**Kick-off: enclosure filter fan unit, 24 V DC**

Panel builders want a filter fan unit that cools a switch cabinet with room air and keeps the dust out. Plan for 50,000 a year.

**Cooling.** Carry 130 W out of the cabinet, with its air at most 10 K above the room, through a clean filter of class G3. The builder provides a second, separate vent. Supply is 24 V DC, 10 W at most, running continuously.

**Fit.** The trade cutout is 125 x 125 mm in painted sheet of 0.8 to 3 mm. No other holes. One person fits the unit from outside, without tools, pushing with 150 N at most. It may be removable only from inside the cabinet.

**Room.** Outside: 170 mm square when shut, and 15 mm off the door. Inside: 75 mm deep from the door's outer face, and 25 mm beyond the cutout's edges. Mass: 0.6 kg at most.

**Filter change.** From outside, by hand, with 30 N at most. Nothing but the filter may come loose. The door faces a gangway, so a unit left open may not stand more than 15 mm off it either.

**Wiring.** The supply cable has plus, minus and a spare core, which must be secured too. Cores are 0.5 to 2.5 mm², insulation up to 4 mm. Connection is made inside, without tools, and holds the pulls of IEC 60999-1: 20 N on 0.5 mm², 50 N on 2.5 mm².

**Safety and environment.** IP54 from outside. No 12 mm finger may reach the blades from either side, even with the filter out. Housing and terminal plastics to UL 94 V-0. Room air from -10 to +55 °C.

**Means.** We have a toolroom, presses, moulding machines, machining and an assembly line. Regular suppliers cover castings, extrusions, sheet metal, springs, turned parts, rubber, foams, textiles, plating, motors, fans, cable and fasteners.

## Design

## How much air, and which way

In room air of 55 °C, at 1.08 kg/m³, 130 W and the fan's own 7 W at 10 K need 137 / (1.08 x 1,005 x 10) = 0.0126 m³/s, or about 45 m³/h. The unit blows inward, so the fan's heat counts too. Sucking out would draw unfiltered air through every cable gap.

A 120 mm axial fan, 119 mm square in fact, is the largest standard frame that passes the cutout. I take the 38 mm deep type with ball bearings. Its plastic casing keeps it to 280 g, under half the mass limit.

## The choices that set the layout

| Question | Taken | Alternative | Why it loses |
|---|---|---|---|
| Fan | 120 mm frame | 92 mm frame | (120/92)² = 1.7 times the air speed for the same flow |
| Hold in the sheet | sprung wings with five steps | one fixed catch | set for 3 mm sheet, it leaves 2.2 mm of slack on 0.8 mm; a 4.5 mm seal in a 2.5 mm groove then misses the door |
| Filter access | cover that swings down 180° | side-hinged door left at 90° | a 150 mm cover would stand in the gangway |
| Terminal | above the fan | flat on the guard | 60.5 + 16.5 = 77 mm deep, past the 75 mm allowed |

## Gripping any sheet without crushing the seal

The frame's collar is 124 mm square. Above and below it has a channel with a separate clip, and each clip has two wings, 16 mm wide and 0.9 mm thick. The cutout's edge bends them in; they spring out behind the sheet. Five steps, 0.5 mm apart, take walls up to 3.3 mm with paint.

The wings stand 2.6 mm past the cutout's edge. Over 10.2 mm of length, bending them in strains the root by about 1.5 x 0.9 x 2.6 / 10.2² = 3.4%. That calls for PA6; the ABS of the frame would be a poor choice here, so the clips are separate.

A foam gasket 4.5 mm high lies in a groove 2.5 mm deep, whose walls stop on the door. The squeeze is 2 / 4.5 = 44%. If a step leaves 0.5 mm of slack, it is still 33%.

## Splashes, dust and fingers in one opening

Nine louvre slots face the room. Their slats rise inward at about 45°, and each ends only 0.6 mm below the nose above it, so splashes run back out. The free gap is 5 mm: 9 x 108 x 5 gives about 4,900 mm², or 2.6 m/s at the required flow.

The mat rests on a ledge about 5 mm inside its rim, and the slats press it down. The ledge is also a dam, 9.8 mm high. Water at the mat's foot collects in a gutter outside it, runs forward through two runnels and leaves by notches in the cover's lower skirt.

Behind the mat, the frame's grid has gaps of 5.8 mm at their narrowest. The guard on the cabinet side has 6 mm.

## A cover that lies flat when open

The hinge axis is 6 mm off the door, half the closed cover's 12 mm height. At 180° the cover therefore lies against the door, still within 12 mm. Its knuckles snap onto 2.5 mm pins through a 2.1 mm throat.

This hinge is still too weak. The knuckles sit 34 mm either side of the middle, so a pull of 30 N at a lower corner, 67 mm out, puts 30 x (67 + 34) / 68 = 45 N on the nearer one. A stiffer jaw alone won't do: the pin, 17 mm long between its ears, would be bent to about 50 MPa, and ABS yields near 40.

Two sprung beams of the frame catch the cover by 1 mm. Each is 2 x 6 mm and 17 mm long to the barb: 3 x 2,300 x 4 x 1 / 17³ = 5.6 N sideways. With 45° ramps and a friction of 0.3, the pair lets go at about 21 N. A notch at each barb also takes a flat screwdriver if a catch is stiff.

## Wiring beside a fan that fills the hole

The fan leaves 3 mm a side in the cutout, so the terminal stands on a shelf of the guard, above the casing. It goes through the cutout first, with the unit tilted.

Screw clamps would need a tool. Each of the three poles instead has a brass bar and a steel leaf spring. A stripped core pushes the spring's leg aside, and the leg's edge then bites; a pull tightens it. A lever opens the clamp. The fan's leads enter the other end, where a 1.2 mm pin releases them. The third pole secures the spare core.

The 0.33 mm² leads carry 0.3 A, or 0.9 A/mm².

## Pieces and how they are made

At 50,000 a year, moulds and press tools are the natural route.

| Piece | No. | Material | Process and what it asks |
|---|---|---|---|
| Frame | 1 | ABS V0 | injection moulding; two slides draw the clip channels |
| Cover | 1 | ABS V0 | injection moulding; tool halves meet in the slots, two small slides at the catches |
| Wall clip | 2 | PA6 V0 | injection moulding; cored bar, thin wings |
| Guard | 1 | ABS V0 | injection moulding; drafted bars, locking tooth drawn straight |
| Terminal body, lid | 1 each | PA6 V0 | injection moulding; slides for roof windows, floor sockets and lead holes |
| Gasket | 1 | cast polyurethane, a soft foam | poured into the frame; level, endless groove |
| Filter mat | 1 | felt, a G3 polyester nonwoven | die cut; plain outline |
| Current bar | 3 | brass C260, tinned | stamped and folded |
| Clamp spring | 3 | stainless spring steel 301 | stamped and bent across the grain; edges kept sharp |

Bought: the fan with its leads, and four thread-forming M4 x 50 screws. They pass the 2.5 mm guard and the 38 mm fan and hold 9.5 mm in blind bosses, so no screw hole opens to the wet side.

## Order of assembly

1. Pour and cure the gasket in the frame.
2. Rock each clip into its channel until it snaps.
3. Put bars and springs into the terminal body and swing the lid shut.
4. Slide the terminal onto the guard's shelf, while the shelf's tongue is free to spring.
5. Stack frame, fan and guard, and drive four screws.
6. Dress the leads close round the casing and clamp them.
7. Lay in the mat and snap on the cover.

## Check against the brief

| Target | Verdict |
|---|---|
| 130 W at 10 K | to be tested; 50 to 70 m³/h estimated against 45 |
| G3 filter | met by the grade of the mat |
| 24 V, 10 W | met: 24 x 0.3 = 7.2 W |
| Continuous running | to be tested, with the fan supplier's life data |
| 125 mm cutout, 0.8 to 3 mm sheet, no other holes | met for collar and sheet: 124 mm, steps to 3.3 mm; passing the terminal through is to be tested |
| Fitted from outside, no tools, 150 N | to be tested; an estimated 100 N |
| Removable only from inside | met; the wings are pressed in behind the sheet |
| 170 mm square, 15 mm off the door | met: 150 mm and 12 mm |
| 75 mm deep, 25 mm beyond the cutout | met: 63.6 mm at the screw heads; terminal 16.8 mm above the edge |
| 0.6 kg | met: 280 g fan, 20 g screws, about 200 g for the rest |
| Opens by hand, 30 N | to be tested; 21 N calculated |
| Nothing loose but the filter | missed; the cover stays on its hinge as it swings, but an estimated 16 N pulls off a knuckle, and a hand may use 30 N. The hinge must be changed before release to hold that at a corner too, which means 45 N on one knuckle. To be worked out: a throat that locks once the cover is on, and a stronger pin and ears within the 12 mm height. The model still has the hinge that gives way at 16 N |
| 15 mm off the door when left open | met: 12 mm |
| Three cores, 0.5 to 2.5 mm², no tools | met, with little to spare: three lever clamps, 4.1 mm entries for 4 mm insulation |
| 20 N and 50 N pulls | to be tested |
| IP54 | to be tested |
| No 12 mm finger at the blades | met: 5.8 mm in front, 6 mm behind |
| V-0 | to be ordered: moulding grades rated V-0 at the thinnest walls, and a V-0 fan casing |
| -10 to +55 °C | to be tested, above all the gasket's recovery |
| 50,000 a year | not shown yet; moulds and press tools suit the number, but cycle times, cavities, line time and cost are to be worked out |

## What I accept, and what stays open

- The terminal makes fitting tight: I estimate a diagonal of 124 mm through a 125 mm hole. A badly dressed lead will catch.
- Removal needs a screwdriver on both pairs of wings.
- The open cover needs 145 mm of free door below the unit.
- The clamp springs work near their limit, at an estimated 1,300 MPa with the lever down. Their strip must be ordered in a temper that yields above this. The first samples must show that they spring back.
- The unit has no fuse and relies on one of 2 A at most in the cabinet: the fan's 0.33 mm² leads lie in air of up to 65 °C, and a larger fuse could let them overheat. This stays open: the builder has yet to be asked for that fuse, and without it the unit must get its own.

design.py (build123d, millimetres) builds the pieces and their assembly, and ends with product, the parts list, where each made piece names the folder of its shop programs. Its other words: bodies: what moves as one, the first standing still; joins: how the copies of a body hold; joints: a tree, each at 0 in the pose drawn; holds_by: the pair that keeps a setting, or hand, or load; flexible: thin and springy; stops: copies that meet at the end of a range; followers: pushed along until they touch; order: each copy with the way it comes from, and how far; show: about six seconds of the product at work; stands: false if it is held, hung or bolted down; mounted: what a wall, door or bench holds; bends: pressed aside as the other moves; in_place: wound, tied or threaded where it sits; limbs: a latch, tab or flap that bends as part of its piece; yearly: how many are made in a year; spec: the ratings, loads, sizes and flows of such a product; turn: leaves its place by turning; tools: tool points with their payload; harnesses: wires and cables with their ends, holds and runs, cut to length. Part 1 of 2:

FILE: design.py
"""Enclosure filter fan, 24 V DC: louvred cover, filter mat, snap-in frame, axial fan, guard and push-in terminal."""

from math import asin, atan2, cos, degrees, hypot, radians, sqrt, tan

from build123d import *


# Cover, frame, fan and guard are built about the fan's axis: X across, Y up, Z out of the cabinet, whose wall is Z = 0.
WALL, PLAY, BREAK = 2, 0.15, 0.4
DRAFT, RIB_DRAFT, SHUT_OFF = 1, 0.5, 4
STANDING = (Align.CENTER, Align.CENTER, Align.MIN)
HANGING = (Align.CENTER, Align.CENTER, Align.MAX)
UPRIGHT = (Align.CENTER, Align.MIN)

# Cover
COVER, COVER_R, EDGE_R = 150, 17, 2
SKIRT_Z, FACE_Z = 1.5, 11
SLOTS, SLOT_PITCH, SLOT_W = 9, 12, 108
ARCH_R, ARCH_ANGLE = 500, 18
NOSE_Y, NOSE_W, NOSE_R, NOSE_PROUD, NOSE_SPAN = -53, 2.8, 1.7, 1, 134  # Y of the lowest nose
SLAT_T, SLAT_LAND = 2.6, 0.8  # thickness taken upright
MID_RIB, MID_RIB_Z = 1.6, 7.5
BADGE_D, BADGE_Y, BADGE_RING = 17, -64, 1.2
PRY_Y, PRY_W, PRY_DEPTH = 49, 5.5, 3
DRAIN_X, DRAIN_W, DRAIN_DEPTH, NOTCH_R = 27.5, 39, 3.7, 0.8
SKIRT_LEAD, RIB_T, RIB_L, RIB_PITCH, STOP_X = 1, 1.2, 5, 28, 55
AXIS_Z, SKIRT_IN, INSIDE_Z = COVER / 2, COVER / 2 - WALL, FACE_Z - WALL

# Frame; its collar goes into the trade cutout of 125 x 125
CUTOUT, COLLAR, COLLAR_R, COLLAR_DRAFT = 125, 124, 2.5, 3
REAR_Z, FLOOR, CHANNEL = -20, 2.2, 4.4
SEAM_YS = (-35, 57.5)
FLANGE_Z, FLANGE_T, FLANGE_LEAD = 4, 2.2, 1.4
FLANGE_HALF, FLANGE_R, FLANGE_LOW_R, RECESS = 72.5, 16, 12, 123
SHOULDER, SHOULDER_R, GROOVE_Z, GROOVE_R, GROOVE_WALL = 126, 3, 2.5, 1, 1.2
GASKET_W, GASKET_R, GASKET_PROUD = 4, 1.9, 2
GRID_HUB, GRID_RINGS, GRID_PITCH, GRID_RIB, RING_H, WEB_L = 26.8, 5, 7.4, 1.6, 6, 24
SPRUE_D, SPRUE_SINK = 5, 1.5
LEDGE_W, LEDGE_H, SILL = 110, 101, 5
RUNNEL_X, RUNNEL_W, RUNNEL_DEPTH = 16, 8, 0.7
BOSS_D, PILOT_D, PILOT_DEPTH, PILOT_LEAD = 8.4, 3.2, 10.9, 0.7
MAT_Z, MAT_T = -8, 10
POCKET_W, POCKET_H = COLLAR - 2 * WALL, COLLAR - 2 * (CHANNEL + WALL)
FLOOR_Z, LEAD_Z = REAR_Z + FLOOR, FLANGE_Z - FLANGE_LEAD
RIM = SHOULDER / 2 + GASKET_W + GROOVE_WALL
COLLAR_SLOPE = tan(radians(COLLAR_DRAFT))
CHANNEL_Y = COLLAR / 2 - CHANNEL + FLOOR_Z * COLLAR_SLOPE

# The cover's hinge lies half its height off the wall, so that the open cover hangs flat against the cabinet
PIVOT_X, PIVOT_Y, PIVOT_Z, SWING = 34, -72.3, (FACE_Z + NOSE_PROUD) / 2, 180
PIVOT_D, PIVOT_L, SEAT_D, THROAT = 2.5, 17, 2.6, 2.1
JAW_W, JAW_T, JAW_TAPER, JAW_Z = 12, 1.1, 0.2, 4.6
EAR_W, EAR_ROOT = 3, -69.2
DRAIN_Z = SKIRT_Z + DRAIN_DEPTH
NECK_Z = 2 * PIVOT_Z - DRAIN_Z

# The cover's catches: barbs with 45 degree ramps both ways, on two beams of the flange
BEAM_X, BEAM_T, BEAM_Z, BEAM_LEAD = 71.7, 2, 7.8, 1.3
BEAM_ROOT, BEAM_FIN, BAY_L = 32, 12, 22
LOOP_X, LOOP_T, LOOP_W, LOOP_Z = 72, 1.5, 8, 0.8
CATCH_Z, CATCH_W, CATCH_DEPTH, CREST, CATCH_BEND = 2.1, 3.6, 1, 0.2, 4.5
BEAM_TIP, BARB_Z = PRY_Y + CATCH_W / 2, CATCH_Z + CATCH_DEPTH

# Wall clip, for sheet of 0.8 to 3 with its paint
CLIP_L, CLIP_H, CLIP_W, CLIP_WALL = 50, 4.3, 3.5, 1.2
TONGUE_W, TONGUE_FLARE = 14.5, 0.7
WING_W, WING_T, WING_MID, WING_HEAD, WING_TIP = 16, 0.9, (5.4, 8.5), 1.6, 0.9
SHEETS = (3.3, 2.8, 2.3, 1.8, 1.3)  # the thickest wall that each step takes
STEP_ANGLE, WING_PRELOAD, WING_BEND = 2.4, 2, 16
BARB_X, BARB_W, BARB_H, BARB_OUT, EYE_H = 22, 4, 1.5, 0.7, 1.8
FOOT_W, FOOT_PLAY, CLIP_ROCK = 17.4, 0.1, 15
MARK_D, MARK_PITCH = 2.6, 19.5
WING_ROOT = Vector(CLIP_H - WING_T / 2, CLIP_W)

# Fan of frame size 120, with holes for M4 on a 105 square
FAN, FAN_DEPTH, FAN_R, FAN_FLANGE = 119, 38, 7, 4
FAN_FLAT, FAN_PAD, FAN_WALL = 91, 20, 1.5
BORE_D, FLARE, FLARE_L, BAND_D, BAND_W = 114, 5, 14, 118.6, 12
SCREW_PITCH, SCREW_HOLE, SCREW_D, SCREW_L = 105, 4.4, 4, 50
HEAD_D, HEAD_H, HEAD_R, CROSS_W, CROSS_DEPTH = 8, 3.1, 1.8, 1, 2
MOTOR_D, STATOR_D, SHAFT_D, BEARING_D, ROTOR_GAP = 50, 41, 3, 3.05, 1.5
STRUT_W, STRUT_ANGLE = 5, -35
BLADES, BLADE_T, BLADE_CAMBER, TIP_GAP = 7, 1.6, 2.5, 1
BLADE_ROOT, BLADE_TIP = (30, 55), (44, 34)  # chord and pitch angle

# Guard
GUARD, GUARD_R, GUARD_T = 120, 7.5, 2.5
SHELF_W, SHELF_L, SHELF_T, RAMP_H, RAMP_L = 25, 24, 3, 2, 4
TOOTH_H, TOOTH_L = 0.8, 2
GUARD_HUB, GUARD_RINGS, GUARD_BAR, SPOKES = 40, (26.5, 34.5, 42.5, 50.5), 2, 12
GUARD_Z = REAR_Z - FAN_DEPTH - GUARD_T

# Terminal, built about the middle of its underside: X along the wires, Z up.
# Its rear takes supply wires of 0.5 to 2.5 mm2, stripped 12; its front tinned leads of 0.3 to 0.75 mm2, stripped 8
POLES, POLE_PITCH, BLOCK_X = 3, 7.6, -43.5
BLOCK_L, BLOCK_W, BLOCK_H, BLOCK_WALL = 22, 24, 11.5, 1
END_T, END_H, END_DRAFT, END_SWING, CHEEK_L, CHEEK_T = 1.8, 12.8, 0.1, 14, 6, 1.2
SNOUT_L, SNOUT_Z, DIP, DIP_XS = 2.5, 5.6, 0.35, (-11.4, -10.6, -7, -5)
MOUTH_Z, MOUTH_D, MOUTH_L = 8.3, 5, 1.2
LOBE_Z, LOBE_D, LOBE_PITCH, LOBE_TAPER = 10, 2.2, 2.5, 15
PROBE_Z, PROBE_DS = 3.3, (1.8, 2.8, 1.8)
LEVER_W, LEVER_TIP, LEVER_ROOT, LEVER_RISE, LEVER_PRESS = 6.2, -10, 7, 11, 13
LEVER_T, LEVER_BELLY, LEVER_EDGE, LEVER_NECK = 1, 1.5, 0.6, 4
DIMPLE_X, DIMPLE_D, WINDOW_X, WINDOW = 2, 4.4, 7, 3.2
PLUNGER_X, PLUNGER_Y, PLUNGER_L, PLUNGER_T = -2.3, -2.4, 3.4, 1.1
PLUNGER_Z, PLUNGER_TOE, PLUNGER_POINT, PLUNGER_SWING = 9.3, -0.9, 0.8, 1.4
LUG_H, TENON_W, TENON_T, PLATE_SHOULDER = 1.5, 3, 0.7, 11.2
ENTRY_Y, ENTRY_Z, ENTRY_D, FUNNEL_D, TWIN_D = 0.4, 8.4, 4.1, 2.3, 1.4
CELL_END, GUIDE_Y, GUIDE_T = -9.8, -1.3, 0.8
RAIL_Y, RAIL_W, RAIL_H, RAIL_FLARE = 3.3, 1.7, 2, 0.5
BAR_XS, BAR_W, BAR_H, BAR_T, BAR_R, BAR_Z = (-9.7, 9.1), 6, 8.9, 0.6, 0.5, 1.2
LIP_W, LIP_XS, LIP_DROP, RELIEF_Z = 3.7, (0.7, 1.4), 0.8, 6.5
SPRING_W, SPRING_T, SPRING_R, SPRING_Y, TIP_XS = 5, 0.3, 1.2, -0.45, (-2.7, 3.6)
POLE_YS = [(pole - 1) * POLE_PITCH for pole in range(POLES)]
END_X = BLOCK_L / 2 - END_T
LEVER_SLOPE = tan(radians(LEVER_RISE))
CELL_W, CELL_H = POLE_PITCH - BLOCK_WALL, BLOCK_H - 2 * BLOCK_WALL
LIP_TOPS = (BAR_H, BAR_H - LIP_DROP)
TWIN_Z = BAR_Z + LIP_TOPS[1] - BAR_T - TWIN_D / 2
TOOTH_Z = BLOCK_X + BLOCK_L / 2 - GUARD_Z + PLAY
SHELF_Y = GUARD / 2 + SHELF_T - TOOTH_Z * tan(radians(RIB_DRAFT))
BLOCK_Z = AXIS_Z + SHELF_Y

# The fan's leads, in the product's frame: out of its far side, under it and up its near side, inside the cutout's outline;
# on top they keep close to the terminal
LEAD_EXIT, LEAD_PITCH = (-50, 48, 35), 1.8
LEAD_WAY = [(-50, 60.6, 33), (-50, 60.4, 25), (-50, 55, 17.5), (-51, 46, 14.4), (-52.5, 0, 14.4), (-52.5, -46, 14.4), (-52.5, -55, 17.5),
            (-52.5, -60.6, 27), (-51, -60.6, 64), (-46, -60.6, 93), (-40.5, -60.6, 109), (-34.5, -60.6, 123), (-31.5, -55, 132), (-31, -45, 135.8)]
LEAD_ENDS = [[(-30.5, -20, 137), (-28.5, -4, 141.5)], [(-27.5, -22, 142)]]


def slab(width, height, radius, z_from, z_to, taper=0):
    """A rounded block about Z that narrows on its way from z_from to z_to."""
    with BuildPart() as block:
        with BuildSketch(Plane.XY.offset(z_from)):
            if radius:
                RectangleRounded(width, height, radius)
            else:
                Rectangle(width, height)
        extrude(amount=z_to - z_from, taper=taper)
    return block.part


def rings(radii, width, z_from, z_to):
    """Drafted ring ribs about Z."""
    with BuildPart() as ribs:
        with BuildSketch(Plane.XZ):
            with Locations(*[(radius, z_from) for radius in radii]):
                Trapezoid(width, z_to - z_from, 90 - DRAFT, align=UPRIGHT)
        revolve(axis=Axis.Z)
    return ribs.part


def louvres(section, count, sink=0):
    """A section in YZ, swept along the arch at each nose; the arch's ends sink so far toward -Z."""
    lean = sink / (ARCH_R * (1 - cos(NOSE_SPAN / 2 / ARCH_R)))
    axis = Axis((0, -ARCH_R, FACE_Z - lean * ARCH_R), (0, -lean, 1))
    with BuildPart() as arch:
        revolve(section.face().rotate(axis, -ARCH_ANGLE / 2), axis, ARCH_ANGLE)
    return [Pos(0, NOSE_Y + k * SLOT_PITCH) * arch.part for k in range(count)]


def throat(z):
    """Y of a slot's upper side, from the nose below it."""
    return SLOT_PITCH - NOSE_W / 2 - (FACE_Z - z) * tan(radians(SHUT_OFF))


def slat(z):
    """Y of a slat's wet side, which falls outward."""
    crest = SKIRT_Z + SLAT_LAND
    return NOSE_W / 2 + (throat(crest) - NOSE_W / 2) * (FACE_Z - z) / (FACE_Z - crest)


def louvre_openings():
    outside, crest = FACE_Z + WALL, SKIRT_Z + SLAT_LAND
    with BuildSketch(Plane.YZ) as section:
        Polygon((slat(outside), outside), (slat(crest), crest), (throat(outside), outside), align=None)
    with BuildPart() as openings:
        add(louvres(section.sketch, SLOTS))
        add(slab(SLOT_W, COVER, 0, outside, 0, DRAFT), mode=Mode.INTERSECT)
        add(slab(MID_RIB - PLAY, COVER, 0, SKIRT_Z, MID_RIB_Z, DRAFT), mode=Mode.SUBTRACT)
    return openings.part


def skirt_notches():
    """A pry notch in each side, two drains below."""
    middle = SKIRT_IN + WALL / 2
    with BuildPart() as notches:
        for plane, places, width, depth in (
            (Plane.YZ.offset(middle), [PRY_Y], PRY_W, PRY_DEPTH),
            (Plane.YZ.offset(-middle), [PRY_Y], PRY_W, PRY_DEPTH),
            (Plane.XZ.offset(middle), [-DRAIN_X, DRAIN_X], DRAIN_W, DRAIN_DEPTH),
        ):
            with BuildSketch(plane) as outline:
                with Locations(*[(place, SKIRT_Z) for place in places]):
                    Trapezoid(width, depth, 90 - SHUT_OFF, align=UPRIGHT)
                fillet(outline.vertices().group_by(Axis.Y)[-1], NOTCH_R)
            extrude(amount=WALL, both=True)
    return notches.part


def knuckle():
    """A sprung jaw and a nib on the skirt close round a pivot, and two saddles seat it."""
    seat, neck = SEAT_D / 2, THROAT / 2
    with BuildPart() as socket:
        with BuildSketch(Plane.YZ):
            Polygon((seat, INSIDE_Z), (seat, PIVOT_Z), (neck, PIVOT_Z), (neck, DRAIN_Z), (seat, JAW_Z),
                    (seat + JAW_T - JAW_TAPER, JAW_Z), (seat + JAW_T, INSIDE_Z), align=None)
            Polygon((-seat, DRAIN_Z), (-neck, DRAIN_Z), (-neck, PIVOT_Z), (-seat, PIVOT_Z), align=None)
        extrude(amount=JAW_W / 2, both=True)
        with Locations((0, 0, INSIDE_Z)), GridLocations(PIVOT_L - RIB_T - 4 * PLAY, 0, 2, 1):
            Box(RIB_T, SEAT_D, INSIDE_Z - PIVOT_Z - seat / 2, align=HANGING)
        with Locations((0, 0, PIVOT_Z)):
            Cylinder(seat, PIVOT_L, rotation=(0, 90, 0), mode=Mode.SUBTRACT)
    return socket.part


def make_cover():
    with BuildSketch(Plane.YZ) as scoop:
        root = FACE_Z - WALL / 2
        Polygon((slat(root) - SLAT_T, root), (slat(SKIRT_Z) - SLAT_T, SKIRT_Z),
                (throat(SKIRT_Z) - PLAY, SKIRT_Z), (throat(root) - PLAY, root), align=None)
    with BuildSketch(Plane.YZ) as nose:
        with Locations((0, FACE_Z + NOSE_PROUD - NOSE_R)):
            Circle(NOSE_R)
            Rectangle(2 * NOSE_R, NOSE_R, align=UPRIGHT, mode=Mode.INTERSECT)
    with BuildPart() as cover:
        add(slab(COVER, COVER, COVER_R, SKIRT_Z, FACE_Z, DRAFT))
        fillet(cover.edges().group_by(Axis.Z)[-1], EDGE_R)
        chamfer(cover.edges().group_by(Axis.Z)[0], BREAK)
        add(slab(2 * SKIRT_IN, 2 * SKIRT_IN, COVER_R - WALL, SKIRT_Z, INSIDE_Z, DRAFT), mode=Mode.SUBTRACT)
        chamfer(cover.faces().sort_by(Axis.Z)[0].inner_wires()[0].edges(), SKIRT_LEAD)  # leads the skirt over the flange
        add(skirt_notches(), mode=Mode.SUBTRACT)
        with BuildSketch(Plane.XY.offset(FACE_Z)):  # ring round the badge
            with Locations((0, BADGE_Y)):
                Circle(BADGE_D / 2)
                Circle(BADGE_D / 2 - BADGE_RING, mode=Mode.SUBTRACT)
        extrude(amount=-BREAK, mode=Mode.SUBTRACT)
        with BuildPart():  # slats with their cheeks
            add(louvres(scoop.sketch, SLOTS))
            add(slab(SLOT_W + 2 * WALL, COVER, 0, FACE_Z, 0, DRAFT), mode=Mode.INTERSECT)
        with Locations((0, NOSE_Y + (SLOTS * SLOT_PITCH + NOSE_W) / 2)):
            add(slab(MID_RIB + PLAY, (SLOTS - 1) * SLOT_PITCH + NOSE_W, 0, INSIDE_Z, SKIRT_Z, RIB_DRAFT))
        with BuildPart():  # noses, which run out into the face
            add(louvres(nose.sketch, SLOTS + 1, NOSE_PROUD))
            add(slab(NOSE_SPAN, COVER, 0, root, FACE_Z + WALL), mode=Mode.INTERSECT)
        with Locations((0, -LEDGE_H / 2 - RIB_L / 3)), GridLocations(RIB_PITCH, 0, 4, 1):  # ribs press the mat's foot on its ledge
            add(slab(RIB_T, RIB_L, 0, INSIDE_Z, SKIRT_Z, RIB_DRAFT))
        add(louvre_openings(), mode=Mode.SUBTRACT)
        with Locations((0, RIM - RIB_L / 2)), GridLocations(2 * STOP_X, 0, 2, 1):  # shut, two ribs stand on the flange
            add(slab(RIB_T, RIB_L, 0, INSIDE_Z, FLANGE_Z, RIB_DRAFT))
        with Locations((0, PIVOT_Y)), GridLocations(2 * PIVOT_X, 0, 2, 1):  # room in the skirt for the frame's ears
            add(slab(PIVOT_L + 2 * EAR_W + 4 * PLAY, SEAT_D, 0, SKIRT_Z, INSIDE_Z), mode=Mode.SUBTRACT)
            add(knuckle())
        with BuildPart() as loops:  # a loop takes each catch's barb; it lies behind the pry notch, where a slide reaches it
            with Locations((0, PRY_Y)), GridLocations(2 * LOOP_X + LOOP_T, 0, 2, 1):
                add(slab(LOOP_T, LOOP_W, 0, INSIDE_Z, LOOP_Z, RIB_DRAFT))
            chamfer(loops.edges().group_by(Axis.Z)[0], BREAK)
            add(skirt_notches().split(Plane.XY.offset(CATCH_Z)), mode=Mode.SUBTRACT)
    return cover.part


def make_gasket():
    """An endless bead, as it stands before the wall squeezes it: it fills its groove, and its crown rises half its width."""
    with BuildPart() as gasket:
        with BuildSketch():
            RectangleRounded(SHOULDER + 2 * GASKET_W, SHOULDER + 2 * GASKET_W, SHOULDER_R + GASKET_W)
            RectangleRounded(SHOULDER, SHOULDER, SHOULDER_R, mode=Mode.SUBTRACT)
        extrude(amount=GROOVE_Z + GASKET_PROUD)
        fillet(gasket.edges().group_by(Axis.Z)[-1], GASKET_R)
        fillet(gasket.edges().group_by(Axis.Z)[0], GROOVE_R)
    return gasket.part


def clip_tongue(grow=0):
    """The dovetail that keys a clip into its channel's rear wall, in XZ."""
    neck = TONGUE_W / 2 + grow
    return [(-neck - TONGUE_FLARE, REAR_Z), (neck + TONGUE_FLARE, REAR_Z), (neck, FLOOR_Z), (-neck, FLOOR_Z)]


def clip_channel():
    """The room for the upper clip, outside the unbroken collar."""
    rear = POCKET_W / 2 + FLOOR_Z * COLLAR_SLOPE
    with BuildPart() as channel:
        with BuildSketch(Plane.XZ.offset(-COVER / 2)):
            Polygon((-rear, FLOOR_Z), (rear, FLOOR_Z), (POCKET_W / 2, 0), (-POCKET_W / 2, 0), align=None)
            Polygon(*clip_tongue(PLAY), align=None)
        extrude(amount=COVER / 2 - CHANNEL_Y)
        with BuildSketch(Plane.YZ):  # its floor follows the pocket's draft
            Polygon((CHANNEL_Y, FLOOR_Z + CLIP_W), (COLLAR / 2 - CHANNEL, 0), (CHANNEL_Y, 0), align=None)
        extrude(amount=COVER / 2, both=True, mode=Mode.SUBTRACT)
    return channel.part


def grid():
    """Spokes carry the mat clear of the fan."""
    with BuildPart() as ribs:
        add(rings([GRID_HUB / 2 + (k + 1) * GRID_PITCH for k in range(GRID_RINGS)], GRID_RIB, REAR_Z, REAR_Z + RING_H))
        for angle, length in ((0, COLLAR), (45, SCREW_PITCH * sqrt(2))):
            with PolarLocations(0, 2, angle, 180):
                add(slab(length, GRID_RIB, 0, REAR_Z, MAT_Z, RIB_DRAFT))
        with GridLocations(0, LEDGE_H, 1, 2):  # webs fill the sharp wedges where the outer ring runs into the ledge
            add(slab(WEB_L, WALL, 0, REAR_Z, REAR_Z + RING_H, DRAFT))
        add(slab(LEDGE_W + GRID_RIB, LEDGE_H + GRID_RIB, 0, REAR_Z, 0), mode=Mode.INTERSECT)
        Cylinder(GRID_HUB / 2, -REAR_Z, align=HANGING, mode=Mode.SUBTRACT)
        add(rings([GRID_HUB / 2], GRID_RIB, REAR_Z, MAT_Z))
        with Locations((0, 0, REAR_Z + SPRUE_SINK)):  # the hub's floor is sunk, so that the sprue's stub clears the rotor
            Cylinder(GRID_HUB / 2, FLOOR, align=STANDING)
            Cylinder(SPRUE_D / 2, SPRUE_SINK, align=HANGING)
    return ribs.part


def pivot():
    """A pin between two ears, whose necks pass through the drain when the cover hangs open."""
    radius, top = PIVOT_D / 2, INSIDE_Z - PLAY
    with BuildPart() as pin:
        with BuildSketch(Plane.YZ.offset(PIVOT_L / 2)):
            Polygon((PIVOT_Y - radius, PIVOT_Z), (PIVOT_Y + radius, PIVOT_Z), (PIVOT_Y + radius, NECK_Z), (EAR_ROOT, NECK_Z),
                    (EAR_ROOT, FLANGE_Z - FLANGE_T), (-RIM + BREAK, FLANGE_Z - FLANGE_T), (-RIM + BREAK, LEAD_Z), (-SHOULDER / 2, FLANGE_Z - BREAK),
                    (-SHOULDER / 2, FLANGE_Z), (-RIM + WALL, top), (PIVOT_Y + BREAK, top), (PIVOT_Y - radius, NECK_Z), align=None)
        extrude(amount=EAR_W)
        mirror(about=Plane.YZ)
        with Locations((0, PIVOT_Y, PIVOT_Z)):
            Cylinder(radius, PIVOT_L + 2 * EAR_W, rotation=(0, 90, 0))
    return pin.part


def catch_beam():
    """It springs inward: at a firm pull on the cover, or when a blade in the pry notch presses its barb."""
    back, inner, barb, draft = FLANGE_Z - FLANGE_T, BEAM_X - BEAM_T, LOOP_X + CATCH_DEPTH, PLAY / 2
    with BuildPart() as beam:
        with BuildSketch(Plane.XZ.offset(-BEAM_TIP)):
            Polygon((inner, back), (BEAM_X, back), (BEAM_X - draft, BEAM_Z - BEAM_LEAD),
                    (BEAM_X - BEAM_LEAD, BEAM_Z), (inner + draft, BEAM_Z), align=None)
        extrude(amount=BEAM_TIP - BEAM_ROOT + BEAM_FIN)
        with BuildSketch(Plane.YZ):  # behind its root it runs out as a fin on the flange
            Polygon((BEAM_ROOT - BEAM_FIN, FLANGE_Z), (BEAM_ROOT - BEAM_FIN / 2, BEAM_Z), (BEAM_ROOT - BEAM_FIN, BEAM_Z), align=None)
        extrude(amount=COVER, mode=Mode.SUBTRACT)
        with BuildSketch(Plane.XZ.offset(-BEAM_TIP)):
            root = BEAM_X - BREAK
            Polygon((root, back), (BEAM_X, back), (barb, BARB_Z), (barb, BARB_Z + CREST), (root, BARB_Z + CREST + barb - root), align=None)
        extrude(amount=CATCH_W)
        mirror(about=Plane.YZ)
    return beam.part


def make_frame():
    with BuildPart() as ledge:  # the mat's rim seals on it all round; a gutter lies outside it
        add(slab(LEDGE_W + 2 * GRID_RIB, LEDGE_H + 2 * GRID_RIB, WALL, FLOOR_Z, MAT_Z, RIB_DRAFT))
        add(slab(LEDGE_W, LEDGE_H, 0, FLOOR_Z, MAT_Z, -RIB_DRAFT), mode=Mode.SUBTRACT)
    with BuildPart() as frame:
        with BuildSketch(Plane.XY.offset(FLANGE_Z)) as flange:  # short below, where the cover's skirt swings in
            with Locations((0, -RIM)):
                Rectangle(2 * FLANGE_HALF, FLANGE_HALF + RIM, align=UPRIGHT)
            fillet(flange.vertices().group_by(Axis.Y)[0], FLANGE_LOW_R)
            fillet(flange.vertices().group_by(Axis.Y)[-1], FLANGE_R)
        extrude(amount=-FLANGE_T)
        chamfer(frame.edges().group_by(Axis.Z)[-1], FLANGE_LEAD)
        add(slab(2 * RIM, 2 * RIM, RIM - SHOULDER / 2 + SHOULDER_R, GROOVE_Z, 0, DRAFT))  # the groove's walls meet the cabinet, and so limit the squeeze
        with Locations(Location((0, 0, GROOVE_Z), (180, 0, 0))):
            add(make_gasket(), mode=Mode.SUBTRACT)
        add(slab(COLLAR, COLLAR, COLLAR_R, 0, REAR_Z, COLLAR_DRAFT))
        with Locations(*[(0, y) for y in SEAM_YS]):  # two fine seams on each side
            add(slab(COLLAR + 2 * PLAY, BREAK, 0, 0, REAR_Z).intersect(slab(COLLAR + 2 * PLAY, COLLAR, 0, 0, REAR_Z, COLLAR_DRAFT)))
        add(slab(RECESS, RECESS, WALL, FLANGE_Z, WALL, COLLAR_DRAFT), mode=Mode.SUBTRACT)
        mouth = 2 * WALL * COLLAR_SLOPE
        add(slab(POCKET_W + mouth, POCKET_H + mouth, WALL, WALL, FLOOR_Z, COLLAR_DRAFT), mode=Mode.SUBTRACT)
        with Locations((0, -RUNNEL_DEPTH)), GridLocations(2 * RUNNEL_X, 0, 2, 1):  # runnels drain the gutter under the mat
            add(slab(RUNNEL_W, POCKET_H + mouth, 0, WALL, FLOOR_Z, COLLAR_DRAFT), mode=Mode.SUBTRACT)
        with BuildSketch(Plane.XY.offset(FLOOR_Z)):  # the fan's inlet, with a sill that keeps water from the blades
            Circle(BORE_D / 2)
            with Locations((0, SILL / 2)):
                Rectangle(LEDGE_W, LEDGE_H - SILL, mode=Mode.INTERSECT)
        extrude(amount=-FLOOR, mode=Mode.SUBTRACT)
        add(ledge.part)
        add(grid())
        with BuildSketch(Plane.XY.offset(FLOOR_Z)):  # blind bosses, joined to the collar
            with GridLocations(SCREW_PITCH, SCREW_PITCH + WALL, 2, 2):
                SlotCenterToCenter(WALL, BOSS_D, rotation=90)
        extrude(amount=MAT_Z - FLOOR_Z, taper=RIB_DRAFT)
        with Locations((0, 0, REAR_Z)), GridLocations(SCREW_PITCH, SCREW_PITCH, 2, 2):
            Cone((PILOT_D + PLAY) / 2, PILOT_D / 2, PILOT_DEPTH, align=STANDING, mode=Mode.SUBTRACT)
            Cone(PILOT_D / 2 + PILOT_LEAD, PILOT_D / 2, PILOT_LEAD, align=STANDING, mode=Mode.SUBTRACT)
        with PolarLocations(0, 2):
            add(clip_channel(), mode=Mode.SUBTRACT)
        with Locations((0, 0, REAR_Z)), GridLocations(2 * BARB_X, 2 * CHANNEL_Y + EYE_H, 2, 2):  # eyes for the barbs
            Box(BARB_W + 4 * PLAY, EYE_H, FLOOR, align=STANDING, mode=Mode.SUBTRACT)
        with GridLocations(2 * PIVOT_X, 0, 2, 1):
            add(pivot())
        with Locations((0, BEAM_ROOT)), GridLocations(2 * RIM + COLLAR, 0, 2, 1):  # bays for the catch beams; the groove's wall is their stop
            Box(COLLAR, BAY_L, FLANGE_Z, align=(Align.CENTER, Align.MIN, Align.MIN), mode=Mode.SUBTRACT)
        add(catch_beam())
    return frame.part


def make_mat():
    """Cut full, so that the pocket's draft and the slats pinch it."""
    with BuildPart() as mat:
        with BuildSketch():
            RectangleRounded(POCKET_W, POCKET_H, WALL)
        extrude(amount=MAT_T)
    return mat.part


def wing_section():
    """The wing's back, steps and underside, in YZ. Each step meets the cutout's edge once the wing has swung in to it."""
    def edge(depth, steps_out):
        arm = Vector(CUTOUT / 2 - CHANNEL_Y, -FLOOR_Z - depth) - WING_ROOT
        return WING_ROOT + arm.rotate(Axis.Z, -WING_PRELOAD - steps_out * STEP_ANGLE)

    steps = [edge(sheet, len(SHEETS) - k - inner) for k, sheet in enumerate(SHEETS) for inner in (0, 1)]
    back = [Vector(CLIP_H, CLIP_W), Vector(WING_MID), steps[0]]
    underside = [point - (t, 0) for point, t in zip(back, (WING_T, WING_T, WING_HEAD))]
    return back, steps + [edge(BREAK, 0), edge(BREAK, 0) - (WING_TIP, 0)], underside


def make_clip():
    """Y = 0 lies on the channel's floor, Z = 0 on its rear wall."""
    back, steps, underside = wing_section()
    with BuildPart() as clip:
        with BuildSketch(Plane.XZ):
            Rectangle(CLIP_L, CLIP_W, align=UPRIGHT)
            with Locations((0, -FLOOR_Z)):
                Polygon(*clip_tongue(), align=None)
        extrude(amount=-CLIP_H)
        with BuildSketch(Plane.XZ):  # cored from below
            with Locations((0, CLIP_W - CLIP_WALL)):
                Rectangle(CLIP_L - 2 * CLIP_WALL, CLIP_W - 2 * CLIP_WALL, align=(Align.CENTER, Align.MAX))
                Rectangle(TONGUE_W - 2 * CLIP_WALL, CLIP_W + FLOOR - 2 * CLIP_WALL, align=(Align.CENTER, Align.MAX))
        extrude(amount=CLIP_WALL - CLIP_H, mode=Mode.SUBTRACT)
        with BuildSketch(Plane.YZ.offset(CLIP_L / 2)):  # wing
            with BuildLine():
                ThreePointArc(*back)
                Polyline(*steps, underside[-1])
                ThreePointArc(*underside)
                Line(underside[0], back[0])
            make_face()
        extrude(amount=-WING_W)
        with BuildSketch(Plane.YZ.offset(BARB_X)):  # barb
            Polygon((0, 0), (BARB_H, 0), (BARB_H, -BARB_OUT), align=None)
        extrude(amount=BARB_W / 2, both=True)
        mirror(about=Plane.YZ)
        with BuildSketch(Plane.YZ):  # a foot keeps the wings from tipping in, and butts on the channel's front wall
            toe, rise = -FLOOR_Z - FOOT_PLAY, COLLAR / 2 - CHANNEL - CHANNEL_Y
            Polygon((0, CLIP_W), (CLIP_WALL, CLIP_W), (CLIP_WALL + rise, toe), (rise, toe), align=None)
        extrude(amount=FOOT_W / 2, both=True)
        with BuildSketch(Plane.XZ.offset(-CLIP_H)):  # ejector marks
            with Locations((0, CLIP_W / 2)), GridLocations(MARK_PITCH, 0, 3, 1):
                Circle(MARK_D / 2)
        extrude(amount=PLAY, mode=Mode.SUBTRACT)
    return clip.part


def venturi(radius, square):
    """The fan's drum: straight in the middle, flared at both ends, cut off by the square frame."""
    half = FAN_DEPTH / 2
    with BuildPart() as drum:
        with BuildSketch(Plane.XZ):
            Polygon((0, -half), (radius + FLARE, -half), (radius, FLARE_L - half),
                    (radius, half - FLARE_L), (radius + FLARE, half), (0, half), align=None)
        revolve(axis=Axis.Z)
        Box(square, square, FAN_DEPTH, mode=Mode.INTERSECT)
    return drum.part


def make_fan_casing():
    half = FAN_DEPTH / 2
    with BuildPart() as casing:
        add(venturi(BORE_D / 2 + FAN_WALL, FAN))
        Cylinder(BAND_D / 2, BAND_W)
        add(slab(FAN, FAN, FAN_R, half, half - FAN_FLANGE))
        add(slab(FAN, FAN, FAN_R, -half, FAN_FLANGE - half))
        with BuildSketch():  # flat above and below, a pad and two ribs on each side
            Rectangle(FAN_FLAT, FAN)
            Rectangle(FAN, FAN_PAD)
            with GridLocations(0, FAN_FLAT, 1, 2):
                Rectangle(FAN, FAN_WALL)
        extrude(amount=half, both=True)
        add(venturi(BORE_D / 2, FAN - FAN_WALL), mode=Mode.SUBTRACT)
        with GridLocations(SCREW_PITCH, SCREW_PITCH, 2, 2):
            Hole(SCREW_HOLE / 2)
        with BuildSketch(Plane.XY.offset(-half)):  # motor plate on four struts
            Circle(MOTOR_D / 2)
            with PolarLocations(0, 2, STRUT_ANGLE, 180):
                Rectangle(BORE_D + 2 * FLARE, STRUT_W)
        extrude(amount=FAN_FLANGE)
        with Locations((0, 0, -half)):  # stator, board and ball bearings
            Cylinder(STATOR_D / 2, FAN_DEPTH - 2 * ROTOR_GAP - FAN_WALL, align=STANDING)
        with Locations((0, 0, FAN_FLANGE - half)):
            Cylinder(BEARING_D / 2, FAN_DEPTH, align=STANDING, mode=Mode.SUBTRACT)
    return casing.part


def make_fan_rotor():
    """Turning right-handed about Z, it blows toward -Z."""
    front, rear = FAN_DEPTH / 2 - ROTOR_GAP, FAN_FLANGE + ROTOR_GAP - FAN_DEPTH / 2
    cup = STATOR_D / 2 + ROTOR_GAP
    with BuildPart() as blade:
        for radius, (chord, pitch) in ((cup, BLADE_ROOT), (BORE_D / 2, BLADE_TIP)):
            with BuildSketch(Plane.YZ.offset(radius)):
                with BuildLine(Pos(0, (front + rear) / 2) * Rot(0, 0, pitch)):
                    for camber in (BLADE_CAMBER, BLADE_CAMBER - BLADE_T):
                        SagittaArc((-chord / 2, 0), (chord / 2, 0), camber)
                make_face()
        loft()
        Cylinder(BORE_D / 2 - TIP_GAP, FAN_DEPTH, mode=Mode.INTERSECT)
    with BuildPart() as rotor:
        with Locations((0, 0, rear)):
            Cylinder(MOTOR_D / 2, front - rear, align=STANDING)
        fillet(rotor.edges().group_by(Axis.Z)[-1], FAN_WALL)
        with PolarLocations(0, BLADES):
            add(blade.part)
        with Locations((0, 0, front - FAN_WALL)):
            Cylinder(cup, FAN_DEPTH, align=HANGING, mode=Mode.SUBTRACT)
            Cylinder(SHAFT_D / 2, front - FAN_WALL - rear, align=HANGING)
    return rotor.part


def make_screw():
    with BuildPart() as screw:
        Cylinder(HEAD_D / 2, HEAD_H, align=STANDING)
        fillet(screw.edges().group_by(Axis.Z)[-1], HEAD_R)
        Cylinder(SCREW_D / 2, SCREW_L, align=HANGING)
        chamfer(screw.edges().group_by(Axis.Z)[0], BREAK)
        with Locations((0, 0, HEAD_H)), PolarLocations(0, 2, 0, 180):
            Box(SCREW_D, CROSS_W, CROSS_DEPTH, align=HANGING, mode=Mode.SUBTRACT)
    return screw.part


def rails(grow=0, over=0):
    """The two half dovetails under the terminal, seen from its end."""
    inner, outer, depth = RAIL_Y - grow, RAIL_Y + RAIL_W + grow, RAIL_H + over
    with BuildSketch() as section:
        Polygon((inner, over), (inner, -depth), (outer + RAIL_FLARE * depth, -depth), (outer - RAIL_FLARE * over, over), align=None)
        mirror(about=Plane.YZ)
    return section.sketch


def tooth_way():
    """A shallow run-up along the tongue, through which the tooth draws straight."""
    with BuildPart() as way:
        with BuildSketch(Plane.YZ):
            Polygon((SHELF_Y - 2 * PLAY, 0), (SHELF_Y + SHELF_T, 0), (SHELF_Y + SHELF_T, TOOTH_Z), (SHELF_Y, TOOTH_Z), align=None)
        extrude(amount=RAIL_Y, both=True)
    return way.part


def make_guard():
    """Z = 0 is its outer face."""
    with BuildPart() as guard:
        add(slab(GUARD, GUARD, GUARD_R, 0, GUARD_T, DRAFT))
        Cone(BORE_D / 2, (BORE_D + PLAY) / 2, GUARD_T, align=STANDING, mode=Mode.SUBTRACT)
        add(rings(GUARD_RINGS, GUARD_BAR, 0, GUARD_T))  # rings, spokes and hub
        with PolarLocations(0, SPOKES // 2, 0, 180):
            add(slab(BORE_D + GUARD_BAR, GUARD_BAR, 0, 0, GUARD_T, DRAFT))
        Cone(GUARD_HUB / 2, (GUARD_HUB - PLAY) / 2, GUARD_T, align=STANDING)
        with GridLocations(SCREW_PITCH, SCREW_PITCH, 2, 2):
            Hole(SCREW_HOLE / 2)
        with Locations((0, GUARD / 2)):  # the shelf's root
            add(slab(SHELF_W, SHELF_T, 0, 0, GUARD_T, RIB_DRAFT))
        with Locations((0, (GUARD + SHELF_T) / 2)):  # shelf, and the tongue that locks the terminal on it
            add(slab(SHELF_W, SHELF_T, 0, 0, SHELF_L, RIB_DRAFT))
            add(slab(2 * RAIL_Y, SHELF_T, 0, 0, TOOTH_Z + TOOTH_L, RIB_DRAFT))
        with BuildSketch(Plane.YZ):
            with Locations((GUARD / 2 + SHELF_T, 0)):
                Polygon((-RAMP_H, 0), (0, 0), (0, RAMP_L), align=None)
        extrude(amount=SHELF_W, both=True, mode=Mode.SUBTRACT)
        add(tooth_way(), mode=Mode.SUBTRACT)
        with BuildSketch(Plane.XY.offset(TOOTH_Z)):  # slots for the terminal's rails
            with Locations((0, SHELF_Y)):
                add(rails(PLAY, SHELF_T / 2))
        extrude(amount=-BLOCK_L - 2 * PLAY, taper=RIB_DRAFT, mode=Mode.SUBTRACT)
        with BuildSketch(Plane.YZ):
            with Locations((SHELF_Y, TOOTH_Z)):
                Polygon((-TOOTH_H, 0), (TOOTH_H, 0), (TOOTH_H, BREAK), (-PLAY, TOOTH_L), (-TOOTH_H, TOOTH_L), align=None)
        extrude(amount=RAIL_Y - BREAK, both=True)
    return guard.part


def end_plate():
    """The lid's front, which shuts the chambers; its sloping shoulders lie under the body's cheeks."""
    front, foot, shoulder = BLOCK_L / 2, END_X + END_DRAFT, (END_X, PLATE_SHOULDER)
    with BuildPart() as plate:
        for width, top in ((BLOCK_W, [(front, BLOCK_H)]), (BLOCK_W - 2 * CHEEK_T, [(front, END_H), (END_X, END_H)])):
            with BuildSketch(Plane.XZ):
                Polygon((foot, BLOCK_WALL), (front, BLOCK_WALL), *top, shoulder, align=None)
            extrude(amount=width / 2, both=True)
    return plate.part


def tenons(play=0):
    """They hold the lid's foot in the body's floor."""
    with BuildPart() as pegs:
        with Locations((END_X + END_DRAFT + TENON_T, 0, BLOCK_WALL)), GridLocations(0, 2 * POLE_PITCH, 1, 2):
            Box(TENON_T + play, TENON_W + play, BLOCK_WALL + play, align=(Align.MAX, Align.CENTER, Align.MAX))
    return pegs.part


def leg(side):
    """The spring's rear (0) or front (1) leg: X of its bend's centre, its straight length, and its bend as it sits under the bar's lip."""
    outer = SPRING_R + SPRING_T
    centre = BAR_XS[side] + (outer, -outer)[side]
    reach, rise = abs(TIP_XS[side] - centre), LIP_TOPS[side] - 2 * BAR_T - outer
    chord = hypot(reach, rise)
    return centre, sqrt(chord**2 - outer**2), 180 - degrees(atan2(rise, reach) - asin(outer / chord))


def wire_guide():
    """A wall down to the rear leg keeps a supply wire under the bar's lip and out of the plunger's lane."""
    end, low, high = TIP_XS[0] - BREAK, BAR_Z + BAR_T + 2 * (SPRING_R + SPRING_T) + PLAY, BAR_Z + BAR_H - BAR_T
    knee = end + (high - low) / tan(radians(leg(0)[2]))
    with BuildPart() as guide:
        with BuildSketch(Plane.YZ.offset(CELL_END)):
            with Locations((GUIDE_Y, 0)):
                Rectangle(GUIDE_T, BLOCK_H - BLOCK_WALL / 2, align=UPRIGHT)
        extrude(amount=end - CELL_END, taper=RIB_DRAFT)
        with BuildSketch(Plane.XZ):
            Polygon((CELL_END, low), (knee, low), (end, high), (end, BLOCK_H), (CELL_END, BLOCK_H), align=None)
        extrude(amount=CELL_W, both=True, mode=Mode.INTERSECT)
    return guide.part


def plunger_ways():
    """Windows in the chambers' roofs, long enough for the lid to swing in."""
    with BuildPart() as ways:
        with Locations(*[(PLUNGER_X + PLUNGER_SWING / 2, y + PLUNGER_Y, BLOCK_H) for y in POLE_YS]):
            Box(PLUNGER_L + PLUNGER_SWING + 4 * PLAY, PLUNGER_T + BREAK, BLOCK_WALL + 2 * PLAY, align=HANGING)
    return ways.part


def make_terminal_body():
    front, rear = Plane.YZ.offset(BLOCK_L / 2), -BLOCK_L / 2 - SNOUT_L
    with BuildPart() as body:
        with BuildSketch(front):
            Rectangle(BLOCK_W - 2 * PLAY, BLOCK_H, align=UPRIGHT)
            add(rails())
        extrude(amount=-BLOCK_L - SNOUT_L, taper=RIB_DRAFT)
        with BuildSketch(front):  # cheeks that hold the lid down
            with GridLocations(BLOCK_W - CHEEK_T, 0, 2, 1):
                Rectangle(CHEEK_T, END_H, align=UPRIGHT)
        extrude(amount=-END_T - CHEEK_L, taper=RIB_DRAFT)
        with Locations((rear + SNOUT_L / 2, 0, SNOUT_Z)):  # step under the supply's entries
            Box(SNOUT_L, BLOCK_W, BLOCK_H, align=HANGING, mode=Mode.SUBTRACT)
        with BuildSketch(Plane.XZ):  # the roof dips under the levers' tips
            roof = BLOCK_H - PLAY
            Polygon(*zip(DIP_XS, (BLOCK_H, roof - DIP, roof - DIP, BLOCK_H)), align=None)
        extrude(amount=BLOCK_W, both=True, mode=Mode.SUBTRACT)
        with BuildSketch(Plane.XZ.offset(POLE_PITCH), Plane.XZ.offset(-POLE_PITCH)):  # lugs that snap into the outer levers' windows
            catch, toe = WINDOW_X - WINDOW / 2 + PLAY, WINDOW_X + WINDOW / 2 - PLAY
            Polygon((catch, roof), (toe, roof), (catch + BREAK, BLOCK_H + LUG_H), (catch, BLOCK_H + LUG_H), align=None)
        extrude(amount=WINDOW / 2 - 2 * PLAY, both=True)
        add(end_plate(), mode=Mode.SUBTRACT)
        add(tenons(2 * PLAY), mode=Mode.SUBTRACT)
        with BuildSketch(Plane.YZ.offset(END_X + END_DRAFT)):  # a chamber for each pole
            with Locations(*[(y, BLOCK_H / 2) for y in POLE_YS]):
                Rectangle(CELL_W, CELL_H)
        extrude(amount=CELL_END - END_X - END_DRAFT, taper=RIB_DRAFT, mode=Mode.SUBTRACT)
        with GridLocations(0, POLE_PITCH, 1, POLES):
            add(wire_guide())
        add(plunger_ways(), mode=Mode.SUBTRACT)
        with BuildSketch(Plane.XY.offset(ENTRY_Z)):  # each entry takes the insulation, and funnels the conductor under the lip
            Polygon((rear, 0), (CELL_END, 0), (CELL_END, FUNNEL_D / 2), (-BLOCK_L / 2, ENTRY_D / 2), (rear, (ENTRY_D + PLAY) / 2), align=None)
        entry = revolve(axis=Axis((0, 0, ENTRY_Z), (1, 0, 0)), mode=Mode.PRIVATE)
        with Locations(*[(0, y + ENTRY_Y) for y in POLE_YS]):
            add(entry, mode=Mode.SUBTRACT)
    return body.part


def lever_top(x):
    return END_H + (END_X - x) * LEVER_SLOPE


def lever_underside():
    """From tip to root, in XZ: thin where it bends, thick at the plunger, where it lands on the roof before the spring can yield."""
    places = ((LEVER_TIP, LEVER_EDGE), (PLUNGER_X - PLUNGER_L / 2, LEVER_BELLY), (0, LEVER_BELLY), (LEVER_NECK, LEVER_T), (END_X, LEVER_T))
    return [(x, lever_top(x) - thickness) for x, thickness in places]


def make_terminal_lid():
    face = Plane.YZ.offset(BLOCK_L / 2)
    with BuildPart() as plunger:
        add(slab(PLUNGER_L, PLUNGER_T, 0, lever_top(PLUNGER_X) - LEVER_T, PLUNGER_Z, RIB_DRAFT))
        with BuildSketch(Plane.XZ):  # a toe near its rear presses the leg just behind its edge
            land, relief = PLUNGER_TOE + BREAK / 2, PLUNGER_Z + PLUNGER_POINT
            Polygon((land, PLUNGER_Z), (PLUNGER_L, PLUNGER_Z), (PLUNGER_L, relief), (land + PLUNGER_POINT, relief), align=None)
            mirror(about=Plane.YZ.offset(PLUNGER_TOE))
        extrude(amount=PLUNGER_T, both=True, mode=Mode.SUBTRACT)
    with BuildPart() as lid:
        add(end_plate())
        add(tenons())
        with BuildSketch(Plane.XZ):  # the levers stand raised as moulded
            Polygon((END_X, END_H), (LEVER_TIP, lever_top(LEVER_TIP)), *lever_underside(), align=None)
        extrude(amount=POLE_PITCH + LEVER_W / 2, both=True)
        with BuildSketch(Plane.XY.offset(BLOCK_H)):  # slits between them, and a window in each outer one
            with Locations((LEVER_ROOT, 0)), GridLocations(0, POLE_PITCH, 1, 2):
                Rectangle(BLOCK_L, POLE_PITCH - LEVER_W, align=(Align.MAX, Align.CENTER))
            with Locations((WINDOW_X, 0)), GridLocations(0, 2 * POLE_PITCH, 1, 2):
                Rectangle(WINDOW, WINDOW)
        extrude(amount=BLOCK_H, mode=Mode.SUBTRACT)
        with Locations(*[Location((DIMPLE_X, y, lever_top(DIMPLE_X)), (0, LEVER_RISE, 0)) for y in POLE_YS]):
            Cone(DIMPLE_D / 2 - BREAK, DIMPLE_D / 2, 2 * PLAY, align=HANGING, mode=Mode.SUBTRACT)
        with Locations(*[(PLUNGER_X, y + PLUNGER_Y) for y in POLE_YS]):  # each plunger stands over a spring's rear leg
            add(plunger.part)
        with BuildSketch(face):  # a mouth for each pole, with two lobes
            with Locations(*[(y, MOUTH_Z) for y in POLE_YS]):
                Circle(MOUTH_D / 2)
        extrude(amount=-END_T / 2, taper=SHUT_OFF, mode=Mode.SUBTRACT)
        twins = [y + way * LOBE_PITCH / 2 for y in POLE_YS for way in (-1, 1)]
        with BuildSketch(face):
            with Locations(*[(y, (LOBE_Z + TWIN_Z) / 2) for y in twins]):
                SlotCenterToCenter(LOBE_Z - TWIN_Z, LOBE_D, rotation=90)
        extrude(amount=-MOUTH_L, taper=LOBE_TAPER, mode=Mode.SUBTRACT)
        # Each lobe leads to an entry. A lead lies in one; a 1.2 pin pushed into its twin presses the spring's front leg off the lead
        with BuildSketch(face):
            with Locations(*[(y, TWIN_Z) for y in twins]):
                Circle(TWIN_D / 2)
            for y, diameter in zip(POLE_YS, PROBE_DS):  # holes for a test probe
                with Locations((y, PROBE_Z)):
                    Circle(diameter / 2)
        extrude(amount=-END_T, mode=Mode.SUBTRACT)
    return lid.part


def make_current_bar():
    """A channel that takes its spring's whole force, so that the plastic bears none. The rear lip leaves a lane
    for the plunger."""
    corner = (Align.MAX, Align.MIN)
    with BuildPart() as bar:
        for start, end, height, lip in ((BAR_XS[0], LIP_XS[0], LIP_TOPS[0], LIP_W), (LIP_XS[0], BAR_XS[1], LIP_TOPS[1], BAR_W)):
            with BuildSketch(Plane.YZ.offset(start)):
                with Locations((BAR_W / 2, 0)):
                    RectangleRounded(2 * BAR_W, height, BAR_R + BAR_T, align=corner)
                    Rectangle(BAR_W, height, align=corner, mode=Mode.INTERSECT)
                    with Locations((-BAR_T, BAR_T)):
                        RectangleRounded(2 * BAR_W, height - 2 * BAR_T, BAR_R, align=corner, mode=Mode.SUBTRACT)
                    with Locations((-lip, height / 2)):
                        Rectangle(BAR_W, height, align=corner, mode=Mode.SUBTRACT)
            extrude(amount=end - start)
        with Locations((sum(LIP_XS) / 2, 0, RELIEF_Z)):  # relief between the lips
            Box(LIP_XS[1] - LIP_XS[0], BAR_W, BAR_H, align=STANDING, mode=Mode.SUBTRACT)
    return bar.part


def make_clamp_spring():
    """The long rear leg opens for a supply wire, the short front one grips a thin lead harder. Both rise steeply
    from low bends, so that their edges bite even the thickest conductor, and a pull tightens them."""
    with BuildPart() as spring:
        with BuildSketch(Plane.XZ):
            with BuildLine():
                for side, way in enumerate((-1, 1)):
                    centre, length, angle = leg(side)
                    base = Line((0, SPRING_T / 2), (centre, SPRING_T / 2))
                    bend = JernArc(base @ 1, base % 1, SPRING_R + SPRING_T / 2, way * angle)
                    PolarLine(bend @ 1, length, direction=bend % 1)
            trace(line_width=SPRING_T)
        extrude(amount=SPRING_W / 2, both=True)
    return spring.part

if __name__ == "__main__":
    wall = Pos(0, 0, AXIS_Z) * Location(Plane.YZ)
    fan, guard = wall * Pos(0, 0, REAR_Z - FAN_DEPTH / 2), wall * Pos(0, 0, GUARD_Z)
    block = Pos(BLOCK_X, 0, BLOCK_Z)
    clip, screw, bar, spring = make_clip(), make_screw(), make_current_bar(), make_clamp_spring()
    assembly = Compound(children=[
        wall * make_frame(),  # Frame-1
        wall * make_cover(),  # Cover-1
        wall * Pos(0, 0, GROOVE_Z) * Rot(180, 0, 0) * make_gasket(),  # Gasket-1
        wall * Pos(0, 0, MAT_Z) * make_mat(),  # Filter mat-1
        *[wall * Rot(0, 0, turn) * Pos(0, CHANNEL_Y, FLOOR_Z) * clip for turn in (0, 180)],  # Wall clip
        fan * make_fan_casing(),  # Fan casing-1
        fan * make_fan_rotor(),  # Fan rotor-1
        guard * make_guard(),  # Guard-1
        *[guard * corner * Rot(180, 0, 0) * screw for corner in GridLocations(SCREW_PITCH, SCREW_PITCH, 2, 2)],  # Screw
        block * make_terminal_body(),  # Terminal body-1
        block * make_terminal_lid(),  # Terminal lid-1
        *[block * Pos(0, y, BAR_Z) * bar for y in POLE_YS],  # Current bar
        *[block * Pos(0, y + SPRING_Y, BAR_Z + BAR_T) * spring for y in POLE_YS],  # Clamp spring
    ])


def copies(piece, count):
    return [f"{piece}-{k + 1}" for k in range(count)]


def catch_limb(name, way):
    middle = way * (BEAM_X - BEAM_T / 2)
    return {"name": name, "of": "Frame-1", "at": [FLANGE_Z, middle, AXIS_Z + BEAM_ROOT], "axis": [way, 0, 0], "range": [0, CATCH_BEND],
            "box": [[middle - WALL + way * BREAK, BEAM_ROOT, 0], [middle + WALL + way * BREAK, BEAM_TIP + PLAY, FACE_Z]]}


def wing_limb(name, copy, way):
    root = CHANNEL_Y + WING_ROOT.X
    return {"name": name, "of": copy, "at": [FLOOR_Z + CLIP_W, 0, AXIS_Z + way * root], "axis": [0, way, 0], "range": [0, WING_BEND],
            "box": [[-CLIP_L, CLIP_H / 2, CLIP_W + PLAY], [CLIP_L, 3 * CLIP_H, -FLOOR_Z]]}


def clip_step(copy, way):
    """With its wings pressed in, the clip goes toe first under the gasket, and is rocked down until its barbs snap."""
    toe = [-FOOT_PLAY, 0, AXIS_Z + way * (COLLAR / 2 - CHANNEL + CLIP_WALL)]
    return {"put": [copy], "turn": {"at": toe, "axis": [0, way, 0], "angle": CLIP_ROCK}, "path": [[-20, 0, way * 10]]}


def lever_limb(name, y):
    """Pressed, it opens the supply's clamp; lifted, it passes the lug that holds the lid."""
    return {"name": name, "of": "Terminal lid-1", "at": [BLOCK_X + LEVER_ROOT, y, BLOCK_Z + END_H], "axis": [0, -1, 0], "range": [-LEVER_PRESS, LEVER_PRESS],
            "box": [[-BLOCK_L, y - POLE_PITCH / 2, 0], [LEVER_ROOT, y + POLE_PITCH / 2, 2 * END_H]]}


def lead(k, name, net, colour, pole, length):
    """One of the fan's leads, dressed round the casing; its tinned end is pinched on the bar by the spring's front leg."""
    way = [[x + k * LEAD_PITCH, y, z] for x, y, z in (LEAD_EXIT, *LEAD_WAY)]
    clamp = [BLOCK_X + BAR_XS[1], POLE_YS[pole] - LOBE_PITCH / 2, BLOCK_Z + TWIN_Z]
    return {"name": name, "after": "Screw-4",
            "ends": {"fan": {"on": "Fan casing-1", "by": "lead", "at": way[0], "out": [0, 1, 0]},
                     "clamp": {"on": f"Current bar-{pole + 1}", "by": "spring", "at": clamp, "out": [1, 0, 0]}},
            "runs": [{"via": ["fan", length, *way[1:], *map(list, LEAD_ENDS[k]), "clamp"], "dressed": True}],
            "wires": [[net, "fan.1", "clamp.1", f"AWG22 {colour}", 0.3]]}


GREY = "#c3c6c9 plastic"
FAN_UNIT = "axial fan 120 x 120 x 38, 24 V DC 7 W, 2800 rpm, ball bearings, with leads"
PIVOT = [PIVOT_Z, 0, AXIS_Z + PIVOT_Y]
CATCHES, LEVERS = ["left catch", "right catch"], ["plus lever", "middle lever", "minus lever"]

product = {
    "name": "Enclosure filter fan",
    "yearly": 50000,
    "pieces": {
        "Frame": {"folder": "frame", "material": "ABS V0", "finish": GREY},
        "Cover": {"folder": "cover", "material": "ABS V0", "finish": GREY},  # a UV-stabilised grade
        "Gasket": {"folder": "gasket", "material": "cast polyurethane", "finish": "black rubber"},  # soft polyurethane foam
        "Filter mat": {"folder": "mat", "material": "felt", "finish": "dark grey felt"},  # polyester nonwoven of class G3
        "Wall clip": {"folder": "clip", "material": "PA6 V0", "finish": GREY},
        "Guard": {"folder": "guard", "material": "ABS V0", "finish": GREY},
        "Terminal body": {"folder": "terminal_body", "material": "PA6 V0", "finish": "white plastic"},
        "Terminal lid": {"folder": "terminal_lid", "material": "PA6 V0", "finish": "white plastic"},
        "Current bar": {"folder": "current_bar", "material": "brass C260", "finish": "tin"},
        "Clamp spring": {"folder": "clamp_spring", "material": "stainless spring steel 301", "finish": "stainless steel", "flexible": True},
        "Fan casing": {"bought": FAN_UNIT, "material": "PBT-GF30", "finish": "black plastic", "grams": 190},
        "Fan rotor": {"bought": FAN_UNIT, "material": "PBT-GF30", "finish": "black plastic", "grams": 90},
        "Screw": {"bought": "thread-forming pan head screw DIN 7500 M4x50", "material": "steel", "finish": "zinc steel", "grams": 5,
                  "threads": [{"male": True, "d": SCREW_D, "pitch": -0.7, "from": [0, 0, 0], "to": [0, 0, -SCREW_L]}]},
    },
    "stands": False,
    "mounted": ["Frame-1"],
    "bodies": {"frame": ["Frame-1"], "cover": ["Cover-1"], "rotor": ["Fan rotor-1"]},
    "joins": [["Gasket-1", "Frame-1", "glue"],  # the poured foam bonds to its groove as it cures
              ["Terminal lid-1", "Terminal body-1", "snap"],
              ["Cover-1", "Frame-1", "snap"],  # its knuckles, on the pivots
              ["Wall clip-1", "Frame-1", "snap"], ["Wall clip-2", "Frame-1", "snap"], ["Terminal body-1", "Guard-1", "snap"]],
    "joints": [
        {"name": "spin", "type": "hinge", "on": "frame", "moves": "rotor", "at": [REAR_Z - FAN_DEPTH / 2, 0, AXIS_Z], "axis": [1, 0, 0]},
        {"name": "open", "type": "hinge", "on": "frame", "moves": "cover", "at": PIVOT, "axis": [0, 1, 0],
         "range": [0, SWING], "holds_by": ["left catch", "Cover-1"]},  # caught when shut; open, it hangs by its weight
    ],
    "limbs": [*map(catch_limb, CATCHES, (-1, 1)), *map(lever_limb, LEVERS, POLE_YS),
              wing_limb("upper wings", "Wall clip-1", 1), wing_limb("lower wings", "Wall clip-2", -1)],
    "followers": [{"joint": catch, "between": [catch, "Cover-1"], "toward": -1} for catch in CATCHES],
    "bends": [[spring, "Terminal lid-1"] for spring in copies("Clamp spring", POLES)],
    # Fully open, the drains' edges meet the ears as the cover's face comes to lie on the cabinet's wall
    "stops": [*[{"joint": "open", "at": angle, "between": ["Cover-1", "Frame-1"]} for angle in (0, SWING)],
              *[{"joint": lever, "at": LEVER_PRESS, "between": [lever, "Terminal body-1"]} for lever in LEVERS]],
